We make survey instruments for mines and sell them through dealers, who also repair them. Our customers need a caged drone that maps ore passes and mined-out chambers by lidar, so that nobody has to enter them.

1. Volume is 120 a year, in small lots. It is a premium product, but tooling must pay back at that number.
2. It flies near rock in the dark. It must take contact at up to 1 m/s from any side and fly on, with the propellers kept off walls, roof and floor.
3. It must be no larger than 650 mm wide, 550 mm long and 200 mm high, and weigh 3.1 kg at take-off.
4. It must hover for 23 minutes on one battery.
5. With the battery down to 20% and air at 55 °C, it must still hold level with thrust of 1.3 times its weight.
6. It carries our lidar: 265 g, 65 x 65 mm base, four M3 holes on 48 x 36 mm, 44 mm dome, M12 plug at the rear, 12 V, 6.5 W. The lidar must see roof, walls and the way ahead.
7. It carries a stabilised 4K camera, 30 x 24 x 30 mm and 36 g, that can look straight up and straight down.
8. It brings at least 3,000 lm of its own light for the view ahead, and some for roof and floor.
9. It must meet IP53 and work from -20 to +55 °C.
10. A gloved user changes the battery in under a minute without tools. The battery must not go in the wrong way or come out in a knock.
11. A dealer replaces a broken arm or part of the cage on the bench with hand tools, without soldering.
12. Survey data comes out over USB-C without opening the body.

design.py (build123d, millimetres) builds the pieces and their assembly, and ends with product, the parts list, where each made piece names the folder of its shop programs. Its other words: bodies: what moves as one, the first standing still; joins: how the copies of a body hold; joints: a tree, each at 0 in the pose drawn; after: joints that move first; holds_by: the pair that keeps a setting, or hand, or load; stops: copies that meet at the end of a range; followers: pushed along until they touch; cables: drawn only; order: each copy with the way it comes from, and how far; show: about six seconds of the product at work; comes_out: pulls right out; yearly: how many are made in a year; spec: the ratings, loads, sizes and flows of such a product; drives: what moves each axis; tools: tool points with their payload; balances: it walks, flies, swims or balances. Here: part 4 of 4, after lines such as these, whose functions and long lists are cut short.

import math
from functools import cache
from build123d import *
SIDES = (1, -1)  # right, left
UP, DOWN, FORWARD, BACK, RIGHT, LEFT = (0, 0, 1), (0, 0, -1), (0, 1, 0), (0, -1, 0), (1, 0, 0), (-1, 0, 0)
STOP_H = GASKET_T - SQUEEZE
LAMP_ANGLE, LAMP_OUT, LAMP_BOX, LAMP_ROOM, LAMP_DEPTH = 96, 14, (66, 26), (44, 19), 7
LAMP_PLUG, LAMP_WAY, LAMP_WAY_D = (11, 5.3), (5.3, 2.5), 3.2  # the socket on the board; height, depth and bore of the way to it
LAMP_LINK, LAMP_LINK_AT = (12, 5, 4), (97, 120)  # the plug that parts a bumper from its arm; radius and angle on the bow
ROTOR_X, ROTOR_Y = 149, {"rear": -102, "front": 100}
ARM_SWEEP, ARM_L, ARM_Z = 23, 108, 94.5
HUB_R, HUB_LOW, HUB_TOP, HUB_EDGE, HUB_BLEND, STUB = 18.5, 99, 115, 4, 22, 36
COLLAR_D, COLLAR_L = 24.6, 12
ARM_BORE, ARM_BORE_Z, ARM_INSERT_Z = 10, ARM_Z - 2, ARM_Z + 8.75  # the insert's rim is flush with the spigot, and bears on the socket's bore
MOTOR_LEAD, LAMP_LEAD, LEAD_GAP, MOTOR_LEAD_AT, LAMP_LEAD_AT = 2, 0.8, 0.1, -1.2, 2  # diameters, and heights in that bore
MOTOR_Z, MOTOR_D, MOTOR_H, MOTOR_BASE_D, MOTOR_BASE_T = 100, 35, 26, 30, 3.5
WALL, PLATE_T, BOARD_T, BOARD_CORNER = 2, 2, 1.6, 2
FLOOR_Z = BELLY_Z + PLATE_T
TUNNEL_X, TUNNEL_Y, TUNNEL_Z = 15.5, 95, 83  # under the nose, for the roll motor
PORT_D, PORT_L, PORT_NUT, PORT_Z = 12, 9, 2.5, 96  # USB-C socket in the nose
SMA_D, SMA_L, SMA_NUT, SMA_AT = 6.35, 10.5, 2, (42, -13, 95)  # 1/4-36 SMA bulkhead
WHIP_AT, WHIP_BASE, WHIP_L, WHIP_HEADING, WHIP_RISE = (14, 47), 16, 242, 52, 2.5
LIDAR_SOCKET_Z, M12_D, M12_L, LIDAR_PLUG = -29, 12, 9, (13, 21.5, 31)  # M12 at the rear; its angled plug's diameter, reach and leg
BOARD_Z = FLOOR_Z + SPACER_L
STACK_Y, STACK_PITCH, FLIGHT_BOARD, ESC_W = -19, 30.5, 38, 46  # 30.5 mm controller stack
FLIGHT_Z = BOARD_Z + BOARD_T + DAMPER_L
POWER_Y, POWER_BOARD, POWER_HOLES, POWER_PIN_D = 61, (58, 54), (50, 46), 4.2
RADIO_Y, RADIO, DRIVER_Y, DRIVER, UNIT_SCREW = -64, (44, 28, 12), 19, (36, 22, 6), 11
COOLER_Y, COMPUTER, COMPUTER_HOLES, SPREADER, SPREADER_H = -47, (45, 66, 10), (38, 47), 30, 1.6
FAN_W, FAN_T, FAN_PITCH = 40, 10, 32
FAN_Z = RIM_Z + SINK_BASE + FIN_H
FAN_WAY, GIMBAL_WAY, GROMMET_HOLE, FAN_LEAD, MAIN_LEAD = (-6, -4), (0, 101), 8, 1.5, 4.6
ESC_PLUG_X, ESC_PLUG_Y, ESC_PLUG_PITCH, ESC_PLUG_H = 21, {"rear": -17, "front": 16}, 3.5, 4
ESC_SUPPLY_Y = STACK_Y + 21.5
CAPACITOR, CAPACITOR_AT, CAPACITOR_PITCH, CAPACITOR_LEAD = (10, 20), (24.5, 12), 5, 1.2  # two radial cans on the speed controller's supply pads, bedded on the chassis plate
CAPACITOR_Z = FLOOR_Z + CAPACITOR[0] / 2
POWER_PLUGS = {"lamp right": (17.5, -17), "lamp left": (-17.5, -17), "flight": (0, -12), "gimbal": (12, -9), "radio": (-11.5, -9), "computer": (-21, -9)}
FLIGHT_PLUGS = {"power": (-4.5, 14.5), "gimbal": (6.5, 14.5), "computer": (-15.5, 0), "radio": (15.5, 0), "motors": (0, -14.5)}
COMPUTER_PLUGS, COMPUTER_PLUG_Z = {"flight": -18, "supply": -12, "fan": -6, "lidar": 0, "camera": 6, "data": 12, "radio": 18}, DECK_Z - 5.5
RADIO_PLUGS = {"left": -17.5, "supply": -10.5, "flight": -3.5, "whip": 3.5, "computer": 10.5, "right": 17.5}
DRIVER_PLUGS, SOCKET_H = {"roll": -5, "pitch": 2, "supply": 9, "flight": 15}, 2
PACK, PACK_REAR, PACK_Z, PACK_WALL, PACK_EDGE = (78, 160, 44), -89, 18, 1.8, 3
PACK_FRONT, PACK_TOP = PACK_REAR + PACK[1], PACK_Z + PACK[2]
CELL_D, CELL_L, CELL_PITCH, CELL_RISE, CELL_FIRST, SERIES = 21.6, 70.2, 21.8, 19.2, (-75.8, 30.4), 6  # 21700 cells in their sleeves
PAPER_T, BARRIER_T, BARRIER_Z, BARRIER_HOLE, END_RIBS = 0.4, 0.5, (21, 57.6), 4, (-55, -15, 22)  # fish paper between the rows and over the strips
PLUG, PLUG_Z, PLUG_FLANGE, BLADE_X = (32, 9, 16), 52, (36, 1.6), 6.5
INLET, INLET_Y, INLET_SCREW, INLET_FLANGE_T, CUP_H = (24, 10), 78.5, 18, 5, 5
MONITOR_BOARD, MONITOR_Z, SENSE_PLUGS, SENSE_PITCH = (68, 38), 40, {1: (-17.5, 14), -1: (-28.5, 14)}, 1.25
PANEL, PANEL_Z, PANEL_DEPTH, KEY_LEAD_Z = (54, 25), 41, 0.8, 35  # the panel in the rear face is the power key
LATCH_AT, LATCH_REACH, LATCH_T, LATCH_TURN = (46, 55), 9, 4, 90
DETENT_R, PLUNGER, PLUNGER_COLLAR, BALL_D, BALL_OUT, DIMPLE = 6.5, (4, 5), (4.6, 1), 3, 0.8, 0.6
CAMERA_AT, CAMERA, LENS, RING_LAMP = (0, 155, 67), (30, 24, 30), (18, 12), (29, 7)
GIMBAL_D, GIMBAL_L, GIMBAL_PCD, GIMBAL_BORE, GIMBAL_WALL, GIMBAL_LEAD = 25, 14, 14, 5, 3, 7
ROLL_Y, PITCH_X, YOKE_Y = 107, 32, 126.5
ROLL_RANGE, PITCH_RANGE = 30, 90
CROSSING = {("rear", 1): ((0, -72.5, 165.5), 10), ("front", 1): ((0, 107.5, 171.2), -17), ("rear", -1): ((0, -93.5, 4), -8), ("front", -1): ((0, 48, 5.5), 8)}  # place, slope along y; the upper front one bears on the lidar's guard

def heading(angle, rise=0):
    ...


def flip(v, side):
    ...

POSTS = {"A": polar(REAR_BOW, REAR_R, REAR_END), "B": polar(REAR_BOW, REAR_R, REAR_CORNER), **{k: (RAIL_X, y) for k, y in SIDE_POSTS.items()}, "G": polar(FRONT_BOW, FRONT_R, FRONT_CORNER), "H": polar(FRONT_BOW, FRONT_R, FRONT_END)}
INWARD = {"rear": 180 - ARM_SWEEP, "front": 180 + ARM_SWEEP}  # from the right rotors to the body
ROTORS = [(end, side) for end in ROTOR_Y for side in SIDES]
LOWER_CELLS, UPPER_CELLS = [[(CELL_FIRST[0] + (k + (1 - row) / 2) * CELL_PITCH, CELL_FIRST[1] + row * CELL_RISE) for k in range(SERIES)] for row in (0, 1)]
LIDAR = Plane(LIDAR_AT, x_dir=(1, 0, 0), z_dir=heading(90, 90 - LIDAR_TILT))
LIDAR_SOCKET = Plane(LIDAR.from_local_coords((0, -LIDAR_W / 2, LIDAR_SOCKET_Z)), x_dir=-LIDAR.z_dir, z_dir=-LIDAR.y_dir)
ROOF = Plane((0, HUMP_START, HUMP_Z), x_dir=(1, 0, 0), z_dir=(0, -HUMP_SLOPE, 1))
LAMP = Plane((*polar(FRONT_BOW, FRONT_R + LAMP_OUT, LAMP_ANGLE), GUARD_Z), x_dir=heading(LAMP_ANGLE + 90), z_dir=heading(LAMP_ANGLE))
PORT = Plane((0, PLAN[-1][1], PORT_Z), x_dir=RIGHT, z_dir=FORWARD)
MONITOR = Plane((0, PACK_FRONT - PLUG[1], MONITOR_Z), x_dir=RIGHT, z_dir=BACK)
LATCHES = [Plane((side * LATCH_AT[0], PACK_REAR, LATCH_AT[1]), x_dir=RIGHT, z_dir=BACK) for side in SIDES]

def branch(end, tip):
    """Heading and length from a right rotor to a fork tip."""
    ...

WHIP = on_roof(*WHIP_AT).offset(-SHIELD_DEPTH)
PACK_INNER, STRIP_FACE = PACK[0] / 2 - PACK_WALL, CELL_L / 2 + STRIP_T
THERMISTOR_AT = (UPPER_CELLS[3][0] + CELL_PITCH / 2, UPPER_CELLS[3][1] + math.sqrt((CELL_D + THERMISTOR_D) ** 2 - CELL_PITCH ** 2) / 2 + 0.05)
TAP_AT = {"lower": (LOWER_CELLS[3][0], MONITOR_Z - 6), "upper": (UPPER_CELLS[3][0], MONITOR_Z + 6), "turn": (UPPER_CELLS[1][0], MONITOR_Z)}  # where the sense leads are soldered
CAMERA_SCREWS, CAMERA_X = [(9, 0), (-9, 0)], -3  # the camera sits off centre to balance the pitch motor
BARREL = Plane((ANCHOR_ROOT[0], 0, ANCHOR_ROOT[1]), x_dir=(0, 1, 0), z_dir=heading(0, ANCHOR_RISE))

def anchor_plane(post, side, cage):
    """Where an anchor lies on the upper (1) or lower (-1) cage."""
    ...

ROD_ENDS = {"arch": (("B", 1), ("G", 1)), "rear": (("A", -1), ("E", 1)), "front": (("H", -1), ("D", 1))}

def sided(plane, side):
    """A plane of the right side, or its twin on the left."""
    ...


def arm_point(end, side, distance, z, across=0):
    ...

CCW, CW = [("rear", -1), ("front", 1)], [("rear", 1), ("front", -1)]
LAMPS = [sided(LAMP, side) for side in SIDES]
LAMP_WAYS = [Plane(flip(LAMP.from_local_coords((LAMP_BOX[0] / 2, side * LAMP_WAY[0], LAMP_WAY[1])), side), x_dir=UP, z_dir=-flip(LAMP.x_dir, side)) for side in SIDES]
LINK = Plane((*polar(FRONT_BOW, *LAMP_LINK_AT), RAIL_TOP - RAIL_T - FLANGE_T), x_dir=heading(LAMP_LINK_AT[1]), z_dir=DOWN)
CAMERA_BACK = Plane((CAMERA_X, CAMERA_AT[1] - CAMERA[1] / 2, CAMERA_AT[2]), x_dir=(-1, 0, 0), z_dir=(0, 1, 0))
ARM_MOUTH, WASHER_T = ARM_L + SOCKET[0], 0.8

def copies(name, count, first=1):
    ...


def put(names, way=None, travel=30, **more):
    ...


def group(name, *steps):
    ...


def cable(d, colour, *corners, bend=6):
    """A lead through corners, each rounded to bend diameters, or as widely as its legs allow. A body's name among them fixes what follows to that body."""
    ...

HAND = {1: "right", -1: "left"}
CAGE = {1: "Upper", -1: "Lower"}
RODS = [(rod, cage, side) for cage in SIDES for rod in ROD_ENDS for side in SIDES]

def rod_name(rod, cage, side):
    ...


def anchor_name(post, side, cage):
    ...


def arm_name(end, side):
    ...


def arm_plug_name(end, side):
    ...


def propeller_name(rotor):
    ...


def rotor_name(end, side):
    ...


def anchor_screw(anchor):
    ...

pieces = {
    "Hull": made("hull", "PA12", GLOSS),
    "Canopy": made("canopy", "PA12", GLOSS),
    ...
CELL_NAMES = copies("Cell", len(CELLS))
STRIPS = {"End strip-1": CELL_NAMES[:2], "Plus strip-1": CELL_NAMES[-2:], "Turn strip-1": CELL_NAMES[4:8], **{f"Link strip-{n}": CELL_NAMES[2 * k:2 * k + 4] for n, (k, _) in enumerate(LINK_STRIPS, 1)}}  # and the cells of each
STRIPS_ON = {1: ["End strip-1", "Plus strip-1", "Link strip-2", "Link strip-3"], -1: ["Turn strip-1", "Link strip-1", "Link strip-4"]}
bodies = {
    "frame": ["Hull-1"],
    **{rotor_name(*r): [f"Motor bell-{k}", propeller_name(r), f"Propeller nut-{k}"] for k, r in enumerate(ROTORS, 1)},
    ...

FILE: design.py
joins = [  # The knurled inserts are melted in, not pressed cold
    *[[name, "Hull-1", "press"] for name in copies("Top insert", 12) + copies("Belly insert", 10)],
    *[[name, "Cradle-1", "press"] for name in copies("Latch insert", 2) + copies("Foot insert", 4)],
    *[[name, "Cradle-1", "glue"] for name in copies("Latch plunger", 2)],
    *[[f"Lamp insert-{2 * k + n}", f"Front bumper {HAND[side]}-1", "press"] for k, side in enumerate(SIDES) for n in (1, 2)],
    *[[f"Nose insert-{k}", f"Front bumper {HAND[side]}-1", "press"] for k, side in enumerate(SIDES, 1)],
    *[[f"{name}-{k}", f"Front bumper {HAND[side]}-1", "glue"] for k, side in enumerate(SIDES, 1) for name in ("Lamp window", "Lamp connector")],
    *[[name, "Canopy-1", "glue"] for name in ["Top grille-1", *copies("Ear grille", 2)]],
    *[[f"Grommet-{k}", wall, "snap"] for k, wall in enumerate(["Deck plate-1", "Hull-1"], 1)],
    *[[f"Arm insert-{k}", arm_name(*r), "press"] for k, r in enumerate(ROTORS, 1)],
    *[[name, arm_name(*r), "glue"] for k, r in enumerate(ROTORS) for name in copies("Tip sleeve", 2, 2 * k + 1)],
    *[[arm_plug_name(*r), arm_name(*r), "press"] for r in ROTORS],
    *[[f"Lamp plug-{k}", f"Front bumper {HAND[side]}-1", "press"] for k, side in enumerate(SIDES, 1)],
    *[[name, "Chassis plate-1", "glue"] for name in ("Inlet gasket-1", "Controller pad-1", *copies("Controller capacitor", 2))],
    ["Computer pad-1", "Computer-1", "glue"], ["Deck gasket-1", "Deck plate-1", "glue"], ["Heat sink-1", "Deck plate-1", "glue"], ["Hull vent-1", "Hull-1", "glue"], ["Ring lamp-1", "Camera-1", "glue"],
    *[[f"Arm tie-{k}", arm_name(*r), "tie"] for k, r in enumerate(ROTORS, 1)],
    # A broken rod is changed with its two anchors, under two screws
    *[[rod_name(rod, cage, side) + "-1", anchor_name(post, s * side, cage), "glue"] for rod, cage, side in RODS for post, s in ROD_ENDS[rod]],
    *[[f"{CAGE[cage]} lashing {HAND[side]}-1", rod_name(rod, cage, side) + "-1", "tie"] for rod, cage, side in RODS],
    *[[f"Upper lashing {HAND[side]}-1", rod, "tie"] for side in SIDES for rod in ("Bridge rod-1", "Stay rod-1")],
    *[[f"Crossing lashing-{k}", rod_name(rod, cage, side) + "-1", "tie"] for k, (rod, cage) in enumerate(CROSSING, 1) for side in SIDES],
    # The strips are laser-welded to the cells
    *[[strip, name, "weld"] for strip, cells in STRIPS.items() for name in cells],
    *[[f"Cell barrier-{k}", strip, "glue"] for k, side in enumerate(SIDES, 1) for strip in STRIPS_ON[side]],
    *[[name, "Battery case-1", "glue"] for name in ["Battery lid-1", "Battery plug-1", "Pack vent-1", "Power key-1", *CELL_NAMES[:SERIES]]],
    *[["Cell paper-1", name, "glue"] for name in CELL_NAMES], ["Cell thermistor-1", "Cell-10", "glue"],
    *[[name, "Monitor board-1", "solder"] for name in ("End strip-1", "Plus strip-1", "Battery plug-1", "Pack fuse-1")],
    ["Battery inlet-1", "Power board-1", "solder"],
]


def arm_steps(k, end, side):
    motor = [f"Motor base-{k}", f"Motor stator-{k}", *copies("Motor bearing", 2, 2 * k - 1), f"Motor bell-{k}"]
    inward = flip(heading(INWARD[end]), side)
    return [group(f"arm {k}", put(arm_name(end, side)), put([f"Arm insert-{k}", *copies("Tip sleeve", 2, 2 * k - 1)], UP), put(motor, DOWN), put(f"Motor plate-{k}", UP), put(copies("Motor screw", 4, 4 * k - 3), UP),
                  put(arm_plug_name(end, side), inward, 10), put(f"Arm O-ring-{k}", inward), put(f"Arm tie-{k}", in_place="tied")),
            put(f"@arm {k}", -inward, 40)]


def guard_steps(k, side):
    out, lamp = LAMPS[k - 1].z_dir, f"lamp {k}"
    front, rear = f"Front bumper {HAND[side]}-1", f"Rear bumper {HAND[side]}-1"
    return [group(lamp, put(f"Lamp sink-{k}"), put(f"Lamp board-{k}", out), put(copies("Lamp board screw", 2, 2 * k - 1), out), put(f"Lamp gasket-{k}", out)),
            group(f"bumper {k}", put(front), put(copies("Lamp insert", 2, 2 * k - 1), -out), put(f"Nose insert-{k}", UP), put(f"Lamp window-{k}", out), put("@" + lamp, -out), put(copies("Lamp screw", 2, 2 * k - 1), -out),
                  put(f"Lamp plug-{k}", -LAMP_WAYS[k - 1].z_dir, 7), put(f"Lamp connector-{k}", -sided(LINK, side).x_dir * side, 20)),
            group(f"guard {k}", put(f"Lower rail-{k}"), put(rear, UP), put(f"@bumper {k}", UP), put(copies("Post", 2 * len(POSTS))[k - 1::2], UP, 45),
                  put(copies("Fork washer", 4, 5)[k - 1::2], DOWN), put(copies("Rail screw", 4)[k - 1::2], DOWN), put(f"Rail-{k}", UP)),
            put(f"@guard {k}", DOWN, 60)]


def rod_steps(rod, cage, side):
    name, ends = rod_name(rod, cage, side), [anchor_plane(post, s * side, cage) for post, s in ROD_ENDS[rod]]
    anchors = [put(anchor_name(post, s * side, cage), plane.origin - plane.from_local_coords(BARREL.z_dir), 15) for (post, s), plane in zip(ROD_ENDS[rod], ends)]
    return [group(name, put(name + "-1"), *anchors), put("@" + name, (0, 0, cage), 80), put([anchor_screw((post, s * side, cage)) for post, s in ROD_ENDS[rod]], (0, 0, cage))]


# The hull is wired from above, with the belly shut and the deck off. The leads to the computer reach it with the deck held 40 up and 20 forward, and the whip's coax has a loop for the canopy.
order = [
    put("Hull-1"), put(copies("Top insert", 12), UP), put(copies("Belly insert", 10), DOWN), put(["Grommet-2", "Hull vent-1"], UP, 10),
    put("Data socket-1", BACK, 15), put("Data nut-1", FORWARD, 12), put("Data cap-1", FORWARD, 12),
    *[step for k, side in enumerate(SIDES, 1) for step in (put(f"Antenna jack-{k}", (-side, 0, 0), 15), put(f"Jack nut-{k}", (side, 0, 0), 12), put([f"Antenna-{k}", f"Antenna nut-{k}"], (side, 0, 0), 12))],
    group("camera", put("Camera holder-1"), put(["Gimbal stator-2", "Gimbal rotor-2"], RIGHT), put(copies("Gimbal screw", 2, 7), LEFT, 15), put("Camera-1", FORWARD), put(copies("Camera screw", 2), BACK), put("Ring lamp-1", FORWARD)),
    group("gimbal", put("Gimbal mount-1"), put(copies("Gimbal damper", 4), UP), put(copies("Mount screw", 4), DOWN), put(["Gimbal stator-1", "Gimbal rotor-1"], FORWARD), put(copies("Gimbal screw", 2), BACK),
          put("Gimbal yoke-1", FORWARD), put(copies("Gimbal screw", 2, 3), FORWARD, 15), put("@camera", LEFT, 50), put(copies("Gimbal screw", 2, 5), RIGHT)),
    group("belly", put("Chassis plate-1"), put(["Inlet gasket-1", "Controller pad-1", *copies("Controller capacitor", 2)], UP), put("Battery inlet-1", DOWN), put(copies("Inlet screw", 2), UP),
          put([*copies("Board spacer", 8), "Radio-1", "Gimbal driver-1"], UP), put(copies("Floor screw", 12), DOWN), put(["Speed controller-1", "Power board-1"], UP),
          put(copies("Board damper", 4), UP), put("Flight board-1", UP), put(copies("Board screw", 8), UP),
          put("@gimbal", DOWN, 40), put(copies("Damper screw", 4), UP), put("Belly gasket-1", UP, 35)),
    put("@belly", DOWN, 50), put(copies("Belly screw", 6), DOWN),
    put(copies("Arm socket", 4), UP), *[step for k, r in enumerate(ROTORS, 1) for step in arm_steps(k, *r)],
    group("deck", put("Deck plate-1"), put("Grommet-1", UP, 10), put("Computer-1", DOWN), put("Computer pad-1", UP), put("Heat sink-1", UP), put(copies("Computer screw", 4), UP), put(["Fan frame-1", "Fan rotor-1"], UP), put(copies("Fan screw", 2), UP)),
    put("@deck", UP, 40), put(copies("Rear socket screw", 4) + copies("Front socket screw", 4), UP, 35), put(copies("Rear arm screw", 2) + copies("Front arm screw", 2), UP), put("Deck gasket-1", UP),
    group("lidar", put("Lidar bracket-1"), put(["Lidar-1", "Lidar dome-1"], LIDAR.z_dir), put(copies("Lidar screw", 4), -LIDAR.z_dir), put(copies("Lidar post", 2), -LIDAR.z_dir), put(copies("Bracket screw", 4), LIDAR.z_dir)),
    put("@lidar", UP, 60), put(copies("Lidar fin", 2), DOWN), put(copies("Fin screw", 4), DOWN), put(["Lidar plug-1", "Lidar plug nut-1"], LIDAR_SOCKET.z_dir, 10), put("Lidar gasket-1", LIDAR.z_dir, 35),
    group("cradle", put("Cradle-1"), put([*copies("Latch insert", 2), *copies("Latch plunger", 2), *copies("Latch ball", 2)], BACK), put(copies("Foot insert", 4), DOWN), put(copies("Foot", 4) + copies("Foot washer", 4), DOWN), put(copies("Foot screw", 4), DOWN)),
    put("@cradle", DOWN, 40), put(copies("Cradle screw", 4), DOWN),
    group("canopy", put("Canopy-1"), put("Top grille-1", ROOF.z_dir), put(copies("Ear grille", 2), UP), put("Antenna jack-3", -ROOF.z_dir, 15), put("Jack nut-3", ROOF.z_dir, 12)),
    put("@canopy", LIDAR.z_dir, 60), put(copies("Rear canopy screw", 2) + copies("Front canopy screw", 2), UP), put("Lidar guard-1", LIDAR.z_dir), put(copies("Guard screw", 2), LIDAR.z_dir), put(["Whip-1", "Whip nut-1"], ROOF.z_dir, 12),
    *[step for k, side in enumerate(SIDES, 1) for step in guard_steps(k, side)], put(copies("Fork washer", 4), UP), put(copies("Fork screw", 4), UP),
    put("Nose strap-1", UP), put(copies("Nose screw", 2), UP),
    put([propeller_name(r) for r in ROTORS], DOWN), put(copies("Propeller nut", 4), DOWN),
    *[step for key in RODS for step in rod_steps(*key)], put("Bridge rod-1", UP), put("Stay rod-1", UP),
    put([*copies("Crossing lashing", 4), *[f"{CAGE[cage]} lashing {HAND[side]}-1" for cage in SIDES for side in SIDES]], in_place="wound"),
    group("monitor", put("Monitor board-1"), put("Pack fuse-1", BACK), put("Battery plug-1", FORWARD)),
    group("cells", put("Cell paper-1"), *[put(name, DOWN) for name in CELL_NAMES[:SERIES]], *[put(name, UP) for name in CELL_NAMES[SERIES:]], put("Cell thermistor-1", UP),
          *[put(names, (side, 0, 0)) for k, side in enumerate(SIDES, 1) for names in (STRIPS_ON[side], f"Cell barrier-{k}")], put("@monitor", FORWARD)),
    group("battery", put("Battery case-1"), put(["Pack vent-1", "Power key-1"], BACK, 15), put("@cells", UP, 50), put("Battery lid-1", UP)),
    put("@battery", BACK, 175), put(copies("Latch bush", 2), BACK, 10), put([f"Latch {hand}-1" for hand in HAND.values()], BACK, 10),
    *[put(copies(name, 2), BACK, 12) for name in ("Latch spring", "Latch washer", "Latch screw")],
]


def on_power(plug):
    return Vector(*POWER_PLUGS[plug], BOARD_T) + (0, POWER_Y, BOARD_Z)


def on_flight(plug):
    return Vector(*FLIGHT_PLUGS[plug], BOARD_T) + (0, STACK_Y, FLIGHT_Z)


def on_radio(plug):
    return Vector(RADIO_PLUGS[plug], RADIO_Y, FLOOR_Z + RADIO[2] + SOCKET_H)


def on_driver(plug):
    return Vector(DRIVER_PLUGS[plug], DRIVER_Y, FLOOR_Z + DRIVER[2] + SOCKET_H)


def on_computer(plug, ahead=0):
    return Vector(COMPUTER_PLUGS[plug], COOLER_Y + COMPUTER[1] / 2 + SOCKET_H + ahead, COMPUTER_PLUG_Z)


def at_height(point, z):
    return Vector(point.X, point.Y, z)


def arch(start, z, end):
    return start, at_height(start, z), at_height(end, z), end


ESC_TOP, LOOM_Z, MAIN_Z = BOARD_Z + BOARD_T, 94.8, 96


def motor_lead(end, side, k):
    across, z = (MOTOR_LEAD + LEAD_GAP) * k, ARM_BORE_Z + MOTOR_LEAD_AT
    inside = [arm_point(end, side, *at, across) for at in ((MOTOR_BASE_D / 2, MOTOR_Z - MOTOR_BASE_T / 2), (28, 105), (42, 105.5), (ARM_L - COLLAR_L, z))]
    plug = (side * ESC_PLUG_X, STACK_Y + ESC_PLUG_Y[end] - ESC_PLUG_PITCH * k, ESC_TOP + ESC_PLUG_H)
    if end == "rear":
        return cable(MOTOR_LEAD, "black", *inside, arm_point(end, side, ARM_MOUTH + 6 + 0.5 * across, z, across), plug)
    turn = arm_point(end, side, ARM_MOUTH + 8.5 - 0.7 * across, z, across)
    return cable(MOTOR_LEAD, "black", *inside, turn, (turn.X, 10 - 4 * k, z), plug)


def capacitor_lead(side, pole):
    """Along the speed controller's front edge to the pad of that pole, beside the main lead. The lower lead goes to the nearer pad; the upper ones cross."""
    near = side == pole
    start = Vector(side * CAPACITOR_AT[0], CAPACITOR_AT[1], CAPACITOR_Z - side * pole * CAPACITOR_PITCH / 2)
    pad = Vector(pole * BLADE_X + side * (MAIN_LEAD + CAPACITOR_LEAD) / 2, ESC_SUPPLY_Y - 1, ESC_TOP + CAPACITOR_LEAD / 2)
    lane, rise = (5.8, 0.6) if near else (7.6, 1.6 + side)
    return cable(CAPACITOR_LEAD, "red" if pole > 0 else "black", start, (start.X, lane, start.Z), (pad.X, lane, pad.Z + rise), pad, bend=3.05)


def lamp_leads(side, pole):
    """From the power board through the front arm, its hub and its inner branch to the connector in the bumper, and from that to the lamp."""
    angle, length = branch("front", "H")
    apart, low, colour = pole * (LAMP_LEAD + LEAD_GAP) / 2, ARM_BORE_Z + LAMP_LEAD_AT, "red" if pole > 0 else "black"
    rotor, plug = Vector(ROTOR_X, ROTOR_Y["front"], HUB_LOW + 8), on_power(f"lamp {HAND[side]}") + (-side * apart, 0, 0)
    drain = rotor + heading(angle) * (length - 38) - (0, 0, 2)
    ahead, inner, outer, behind = [LINK.from_local_coords((way * (LAMP_LINK[0] / 2 + clear), 0, LAMP_LINK[2] / 2)) for way, clear in ((-1, 7), (-1, 0), (1, 0), (1, 5))]
    first = [arm_point("front", 1, s, z) for s, z in ((ARM_MOUTH + 3, low), (ARM_L - COLLAR_L, low), (42, 109), (28, 109), (HUB_R - 4, rotor.Z))]
    first += [rotor, rotor + heading(angle) * STUB, drain, drain + heading(angle, -35) * 22, ahead, inner]
    second = [outer, behind, *[LAMP.from_local_coords((x, side * y, z)) for x, y, z in ((40, *LAMP_WAY), (LAMP_ROOM[0] / 2, *LAMP_WAY), (*LAMP_PLUG, BOARD_T - STOP_H + 0.9))]]
    return [cable(LAMP_LEAD, colour, *start, *[flip(p + (0, 0, apart), side) for p in way]) for start, way in (((plug, at_height(plug, low + apart)), first), ((), second))]


def to_computer(plug, *corners):
    """The last of a lead's corners, and its service loop in front of the computer."""
    return *corners, on_computer(plug, corners[-1][1] - on_computer(plug).Y), on_computer(plug)


def side_entry(plug, out):
    return [on_flight(plug) + (math.copysign(x, FLIGHT_PLUGS[plug][0]), 0, 0.8) for x in (0, out)]


GIMBAL_LOOM_Z = 89.5


def to_gimbal(x, y):
    """Between the main leads, under the lidar, and down through the grommet."""
    return [Vector(x * 2, INLET_Y, GIMBAL_LOOM_Z), *[Vector(*GIMBAL_WAY, z) + (x, y, 0) for z in (GIMBAL_LOOM_Z, TUNNEL_Z - 4)]]


def over_yoke(x, y, rise, reach, end_y):
    """Through the roll motor's hollow shaft, along the yoke, over it, and round to the pitch motor's back."""
    low = CAMERA_AT[2]
    return (x, GIMBAL_WAY[1] - 1, low), "yoke", (x, y, low), (12, y, low), (26, y, low + rise), (reach, y + 4, low + rise), (reach, end_y, low)


def motor_and_encoder(plug, *corners):
    start = on_driver(plug)
    return [cable(1.1, "black", *[c if isinstance(c, str) else Vector(c) + Vector(0.4, 0.4, 0.4 * (n > 0)) * k for n, c in enumerate([start, at_height(start, GIMBAL_LOOM_Z), *corners])], bend=3.5) for k in SIDES]


PACK_LANE, PACK_LEAD = (STRIP_FACE + BARRIER_T + PACK_INNER) / 2, 0.8  # between the barriers and the case
SENSE_WAYS = {1: ("NTC", "NTC return", "tap 4", "key", "key return", "tap 2"), -1: ("tap 5", "tap 3", "tap 1")}  # the pins of the monitor board's two sockets


def pack_lead(side, name, *corners):
    """Forward along the lane, over the barrier's top, and across to the monitor board."""
    k, (x, z) = SENSE_WAYS[side].index(name), SENSE_PLUGS[side]
    y, top = UPPER_CELLS[-1][0] + CELL_D / 2 + SENSE_PITCH * k, PACK_TOP - PACK_WALL - PACK_LEAD
    pin = MONITOR.from_local_coords((x + side * SENSE_PITCH * (k - (len(SENSE_WAYS[side]) - 1) / 2), z, BOARD_T))
    lane = [(side * PACK_LANE, y, corners[-1][2]), (side * PACK_LANE, y, top), (pin.X + side * 2, y, top), (pin.X, y, pin.Z)]
    return cable(PACK_LEAD, "white", "battery", *corners, *lane, pin, bend=3.05)


def sense_lead(side, tap, strip):
    y, z = TAP_AT[strip]
    return pack_lead(side, f"tap {tap}", (side * (STRIP_FACE + PACK_LEAD / 2), y - 1.4, z), (side * PACK_LANE, y + 1.2, z))


def twin_lead(names, *corners):
    return [pack_lead(1, name, *[(x, y, z + way * (PACK_LEAD + LEAD_GAP) / 2) for x, y, z in corners]) for name, way in zip(names, SIDES)]


# The 6S2P pack (21.6 V, 10 Ah, 140 A): copper strips of 5.6 mm2 end on the monitor board, which carries the 125 A fuse, the shunts, the switching transistors and the plug.
# The power key wakes the pack and switches it on softly, or off. The board watches each cell pair and the thermistor, balances, and cuts off on a short, or on overcharge;
# when a cell is low or hot in flight it tells the flight board, by the connector's signal pins, to land.
# Rails, from the inlet:
#   21.6 V, 36 A in hover, 75 A at the rotors' rated torque, and no more than 100 A of their peak of 135 A, by the flight board's limit: two 10 AWG leads from the inlet's pins to the speed controller, whose ripple two capacitors take,
#     and from a plug on it three 18 AWG leads through each arm to a rotor motor (sensed by back-EMF, no brake)
# and on the power board, each behind a fuse of its own, and on a socket that no other branch's lead fits:
#   12 V, 2 A of the first converter's 3 A: computer, which feeds lidar, fan and camera by their own cables, and the ring lamp by the camera's
#   16 V, 1.5 A, second converter, which the flight board switches on: a red and a black lead through each front arm and a connector to a lamp of 12 W, 1,700 lm
#   5 V, 0.5 A, third converter: flight board, with the pack's voltage and bus in the same cable
#   21.6 V, 0.2 A: radio, which has a coax to each antenna
#   21.6 V, 3 A peak: gimbal driver, which reaches each gimbal motor and its encoder by two cables; they and the camera's are bedded in sealant in their grommet
# There is no stop button: the radio's kill signal goes straight to the flight board, which stops the speed controller.
cables = [
    *[motor_lead(end, side, k) for end, side in ROTORS for k in (-1, 0, 1)],
    *[lead for side in SIDES for pole in SIDES for lead in lamp_leads(side, pole)],
    *[cable(MAIN_LEAD, colour, *arch(Vector(side * BLADE_X, INLET_Y, BOARD_Z + BOARD_T + CUP_H), MAIN_Z, Vector(side * BLADE_X, ESC_SUPPLY_Y, ESC_TOP)), bend=3.02) for side, colour in zip(SIDES, ("red", "black"))],
    *[capacitor_lead(side, pole) for side in SIDES for pole in SIDES],
    cable(2, "grey", *arch(on_power("flight"), 99.5, on_flight("power")), bend=3.05),
    cable(2, "red", on_power("computer"), at_height(on_power("computer"), COMPUTER_PLUG_Z + 2), on_computer("supply", 45) + (0, 0, 2), on_computer("supply", 20), on_computer("supply"), bend=4),
    cable(1.6, "red", *arch(on_power("radio"), LOOM_Z, on_radio("supply"))),
    cable(1.6, "red", *arch(on_power("gimbal"), 91.5, on_driver("supply")), bend=3.05),
    cable(1.2, "grey", *arch(on_flight("gimbal"), 97.5, on_driver("flight")), bend=3.05),
    cable(1.2, "grey", *side_entry("radio", 11), (26.5, STACK_Y - 10, 90), at_height(on_radio("flight"), 90), on_radio("flight"), bend=4),
    cable(1.2, "grey", *to_computer("flight", *side_entry("computer", 14), (-29.5, 25, FLIGHT_Z + 3), (-29.5, 25, COMPUTER_PLUG_Z - 3)), bend=4),
    cable(2, "grey", *to_computer("radio", on_radio("computer"), at_height(on_radio("computer"), 92.5), (14, STACK_Y - 5, 92.5), (30, -5, 90), (30, 28, 90)), bend=3.5),
    cable(0.9, "grey", on_flight("motors") + (0, 0, 0.5), on_flight("motors") + (0, -12, 2.4), (0, STACK_Y - 26.5, ESC_TOP + 1), (0, STACK_Y - 19, ESC_TOP + 0.5)),
    *[cable(1.15, "tan", on_radio(HAND[side]), at_height(on_radio(HAND[side]), SMA_AT[2]), (side * 19, SMA_AT[1], SMA_AT[2]), flip(Vector(SMA_AT) - (WALL + 5, 0, 0), side)) for side in SIDES],
    cable(1.15, "tan", on_radio("whip"), at_height(on_radio("whip"), LOOM_Z + 0.5), (15, -10, LOOM_Z + 0.5), (15, 13, LOOM_Z + 4), (15, 15, 114), (28, 40, 114), (28, 40, 128), (26, 13, 128), (WHIP_AT[0], 13, 130), WHIP.offset(-WALL - 12).origin, WHIP.offset(-WALL - 5).origin),
    cable(FAN_LEAD, "red", on_computer("fan"), (*FAN_WAY, COMPUTER_PLUG_Z), (*FAN_WAY, FAN_Z + 3), (FAN_WAY[0], COOLER_Y + FAN_W / 2, FAN_Z + 3), bend=3.5),
    cable(5, "black", *[LIDAR_SOCKET.from_local_coords((LIDAR_PLUG[2] + run, 0, LIDAR_PLUG[1])) for run in (0, 13.3)], on_computer("lidar"), bend=3.05),
    cable(2, "black", on_computer("data"), on_computer("data", 55), (20, 72, 90), (21, 92, 81), (21, 110, 81), (20, PORT.origin.Y - 7, PORT_Z), (PORT_D / 2 - 0.5, PORT.origin.Y - 7, PORT_Z), bend=3.5),
    *motor_and_encoder("roll", *to_gimbal(-1.3, -0.9), (-GIMBAL_LEAD, GIMBAL_WAY[1] - 1.5, CAMERA_AT[2]), (-GIMBAL_LEAD, ROLL_Y, CAMERA_AT[2])),
    *motor_and_encoder("pitch", *to_gimbal(1.1, -0.9), *over_yoke(1, 131.8, 10, 42, CAMERA_AT[1] - GIMBAL_LEAD), (PITCH_X, CAMERA_AT[1] - GIMBAL_LEAD, CAMERA_AT[2])),
    cable(1.5, "black", on_computer("camera"), on_computer("camera", 55), (0, 60, COMPUTER_PLUG_Z), *to_gimbal(-0.2, 0.4), *over_yoke(-1.1, 134, 13, 46, CAMERA_AT[1]), "camera", (CAMERA_X + CAMERA[0] / 2, *CAMERA_AT[1:]), bend=3.5),
    cable(0.8, "black", "camera", *[CAMERA_BACK.from_local_coords((x, 0, CAMERA[1] + z)) for x, z in ((CAMERA[0] / 2, -4), (CAMERA[0] / 2 + 3.2, -4), (CAMERA[0] / 2 + 3.2, 3), (RING_LAMP[0] / 2, 3))], bend=3.05),
    *[sense_lead(*lead) for lead in ((-1, 1, "lower"), (1, 2, "lower"), (-1, 3, "turn"), (1, 4, "upper"), (-1, 5, "upper"))],
    *twin_lead(("NTC", "NTC return"), *[(x, THERMISTOR_AT[0] - 0.4, THERMISTOR_AT[1]) for x in (4, PACK_LANE)], (PACK_LANE, 15, MONITOR_Z + 8)),
    *twin_lead(("key", "key return"), (0, PACK_REAR + PANEL_DEPTH, KEY_LEAD_Z), *[(x, PACK_REAR + 3.8, KEY_LEAD_Z) for x in (0, PACK_LANE)], (PACK_LANE, -60, MONITOR_Z)),
]

product = {
    "name": "Caged SLAM mine inspection drone",
    "yearly": 120,
    "pieces": pieces,
    "bodies": bodies,
    "joins": joins,
    "joints": [
        *[{"name": rotor_name(end, side), "type": "hinge", "on": "frame", "moves": rotor_name(end, side), "at": [side * ROTOR_X, ROTOR_Y[end], MOTOR_Z - MOTOR_H / 2], "axis": UP if (end, side) in CCW else DOWN} for end, side in ROTORS],
        {"name": "camera roll", "type": "hinge", "on": "frame", "moves": "yoke", "at": [0, ROLL_Y + GIMBAL_L / 2, CAMERA_AT[2]], "axis": FORWARD, "range": [-ROLL_RANGE, ROLL_RANGE]},
        {"name": "camera pitch", "type": "hinge", "on": "yoke", "moves": "camera", "at": [PITCH_X - GIMBAL_L / 2, *CAMERA_AT[1:]], "axis": RIGHT, "range": [-PITCH_RANGE, PITCH_RANGE]},
        {"name": "fan", "type": "hinge", "on": "frame", "moves": "fan", "at": [0, COOLER_Y, FAN_Z], "axis": UP},
        *[{"name": f"latch {HAND[side]}", "type": "hinge", "on": "frame", "moves": f"latch {HAND[side]}", "at": list(LATCHES[k - 1].origin), "axis": [0, side, 0], "range": [0, LATCH_TURN], "holds_by": [f"Latch ball-{k}", f"Latch {HAND[side]}-1"]} for k, side in enumerate(SIDES, 1)],
        *[{"name": f"detent {hand}", "type": "slide", "on": "frame", "moves": f"detent {hand}", "at": list(latch.origin + (0, 0, DETENT_R)), "axis": FORWARD, "range": [DIMPLE - BALL_OUT, DIMPLE]} for latch, hand in zip(LATCHES, HAND.values())],
        {"name": "battery", "type": "slide", "on": "frame", "moves": "battery", "at": [0, 0, PACK_Z], "axis": BACK, "range": [0, PACK[1] + 2], "comes_out": True, "after": {"latch right": LATCH_TURN, "latch left": LATCH_TURN}},
    ],
    "stops": [{"joint": "battery", "at": 0, "between": ["Battery case-1", "Cradle-1"]}, *[{"joint": f"latch {hand}", "at": at, "between": [f"Latch {hand}-1", "Cradle-1"]} for hand in HAND.values() for at in (0, LATCH_TURN)]],
    "followers": [{"joint": f"detent {hand}", "between": [f"Latch ball-{k}", f"Latch {hand}-1"], "toward": -1} for k, hand in enumerate(HAND.values(), 1)],
    "drives": [
        *[{"joint": rotor_name(*r), "by": [f"Motor stator-{k}", f"Motor bell-{k}"], "rated": 0.2, "peak": 0.35, "speed": 102000} for k, r in enumerate(ROTORS, 1)],
        *[{"joint": joint, "by": [f"Gimbal stator-{k}", f"Gimbal rotor-{k}"], "rated": 0.025, "peak": 0.04, "speed": 120} for k, joint in enumerate(("camera roll", "camera pitch"), 1)],
        {"joint": "fan", "by": ["Fan frame-1", "Fan rotor-1"], "rated": 0.0005, "peak": 0.001, "speed": 36000},
    ],
    "tools": [{"on": "Camera-1", "at": [CAMERA_X, CAMERA_AT[1] + CAMERA[1] / 2 + LENS[1], CAMERA_AT[2]], "payload_kg": 0}],
    "balances": True,
    "cables": cables,
    "order": order,
    "show": [
        {"move": {**{rotor_name(*r): 1080 * (k + 1) for r in ROTORS}, "fan": 720 * (k + 1), "camera pitch": pitch, "camera roll": roll}, "light": True, "seconds": 1.5, "steady": True}
        for k, (pitch, roll) in enumerate(((-PITCH_RANGE, 0), (0, ROLL_RANGE), (PITCH_RANGE, -ROLL_RANGE / 2), (0, 0)))
    ],
    "spec": {"size": [580, 480, 177], "grams": 3100, "volts": 21.6, "watts": 650, "run_hours": 0.38, "ip": 53},
}
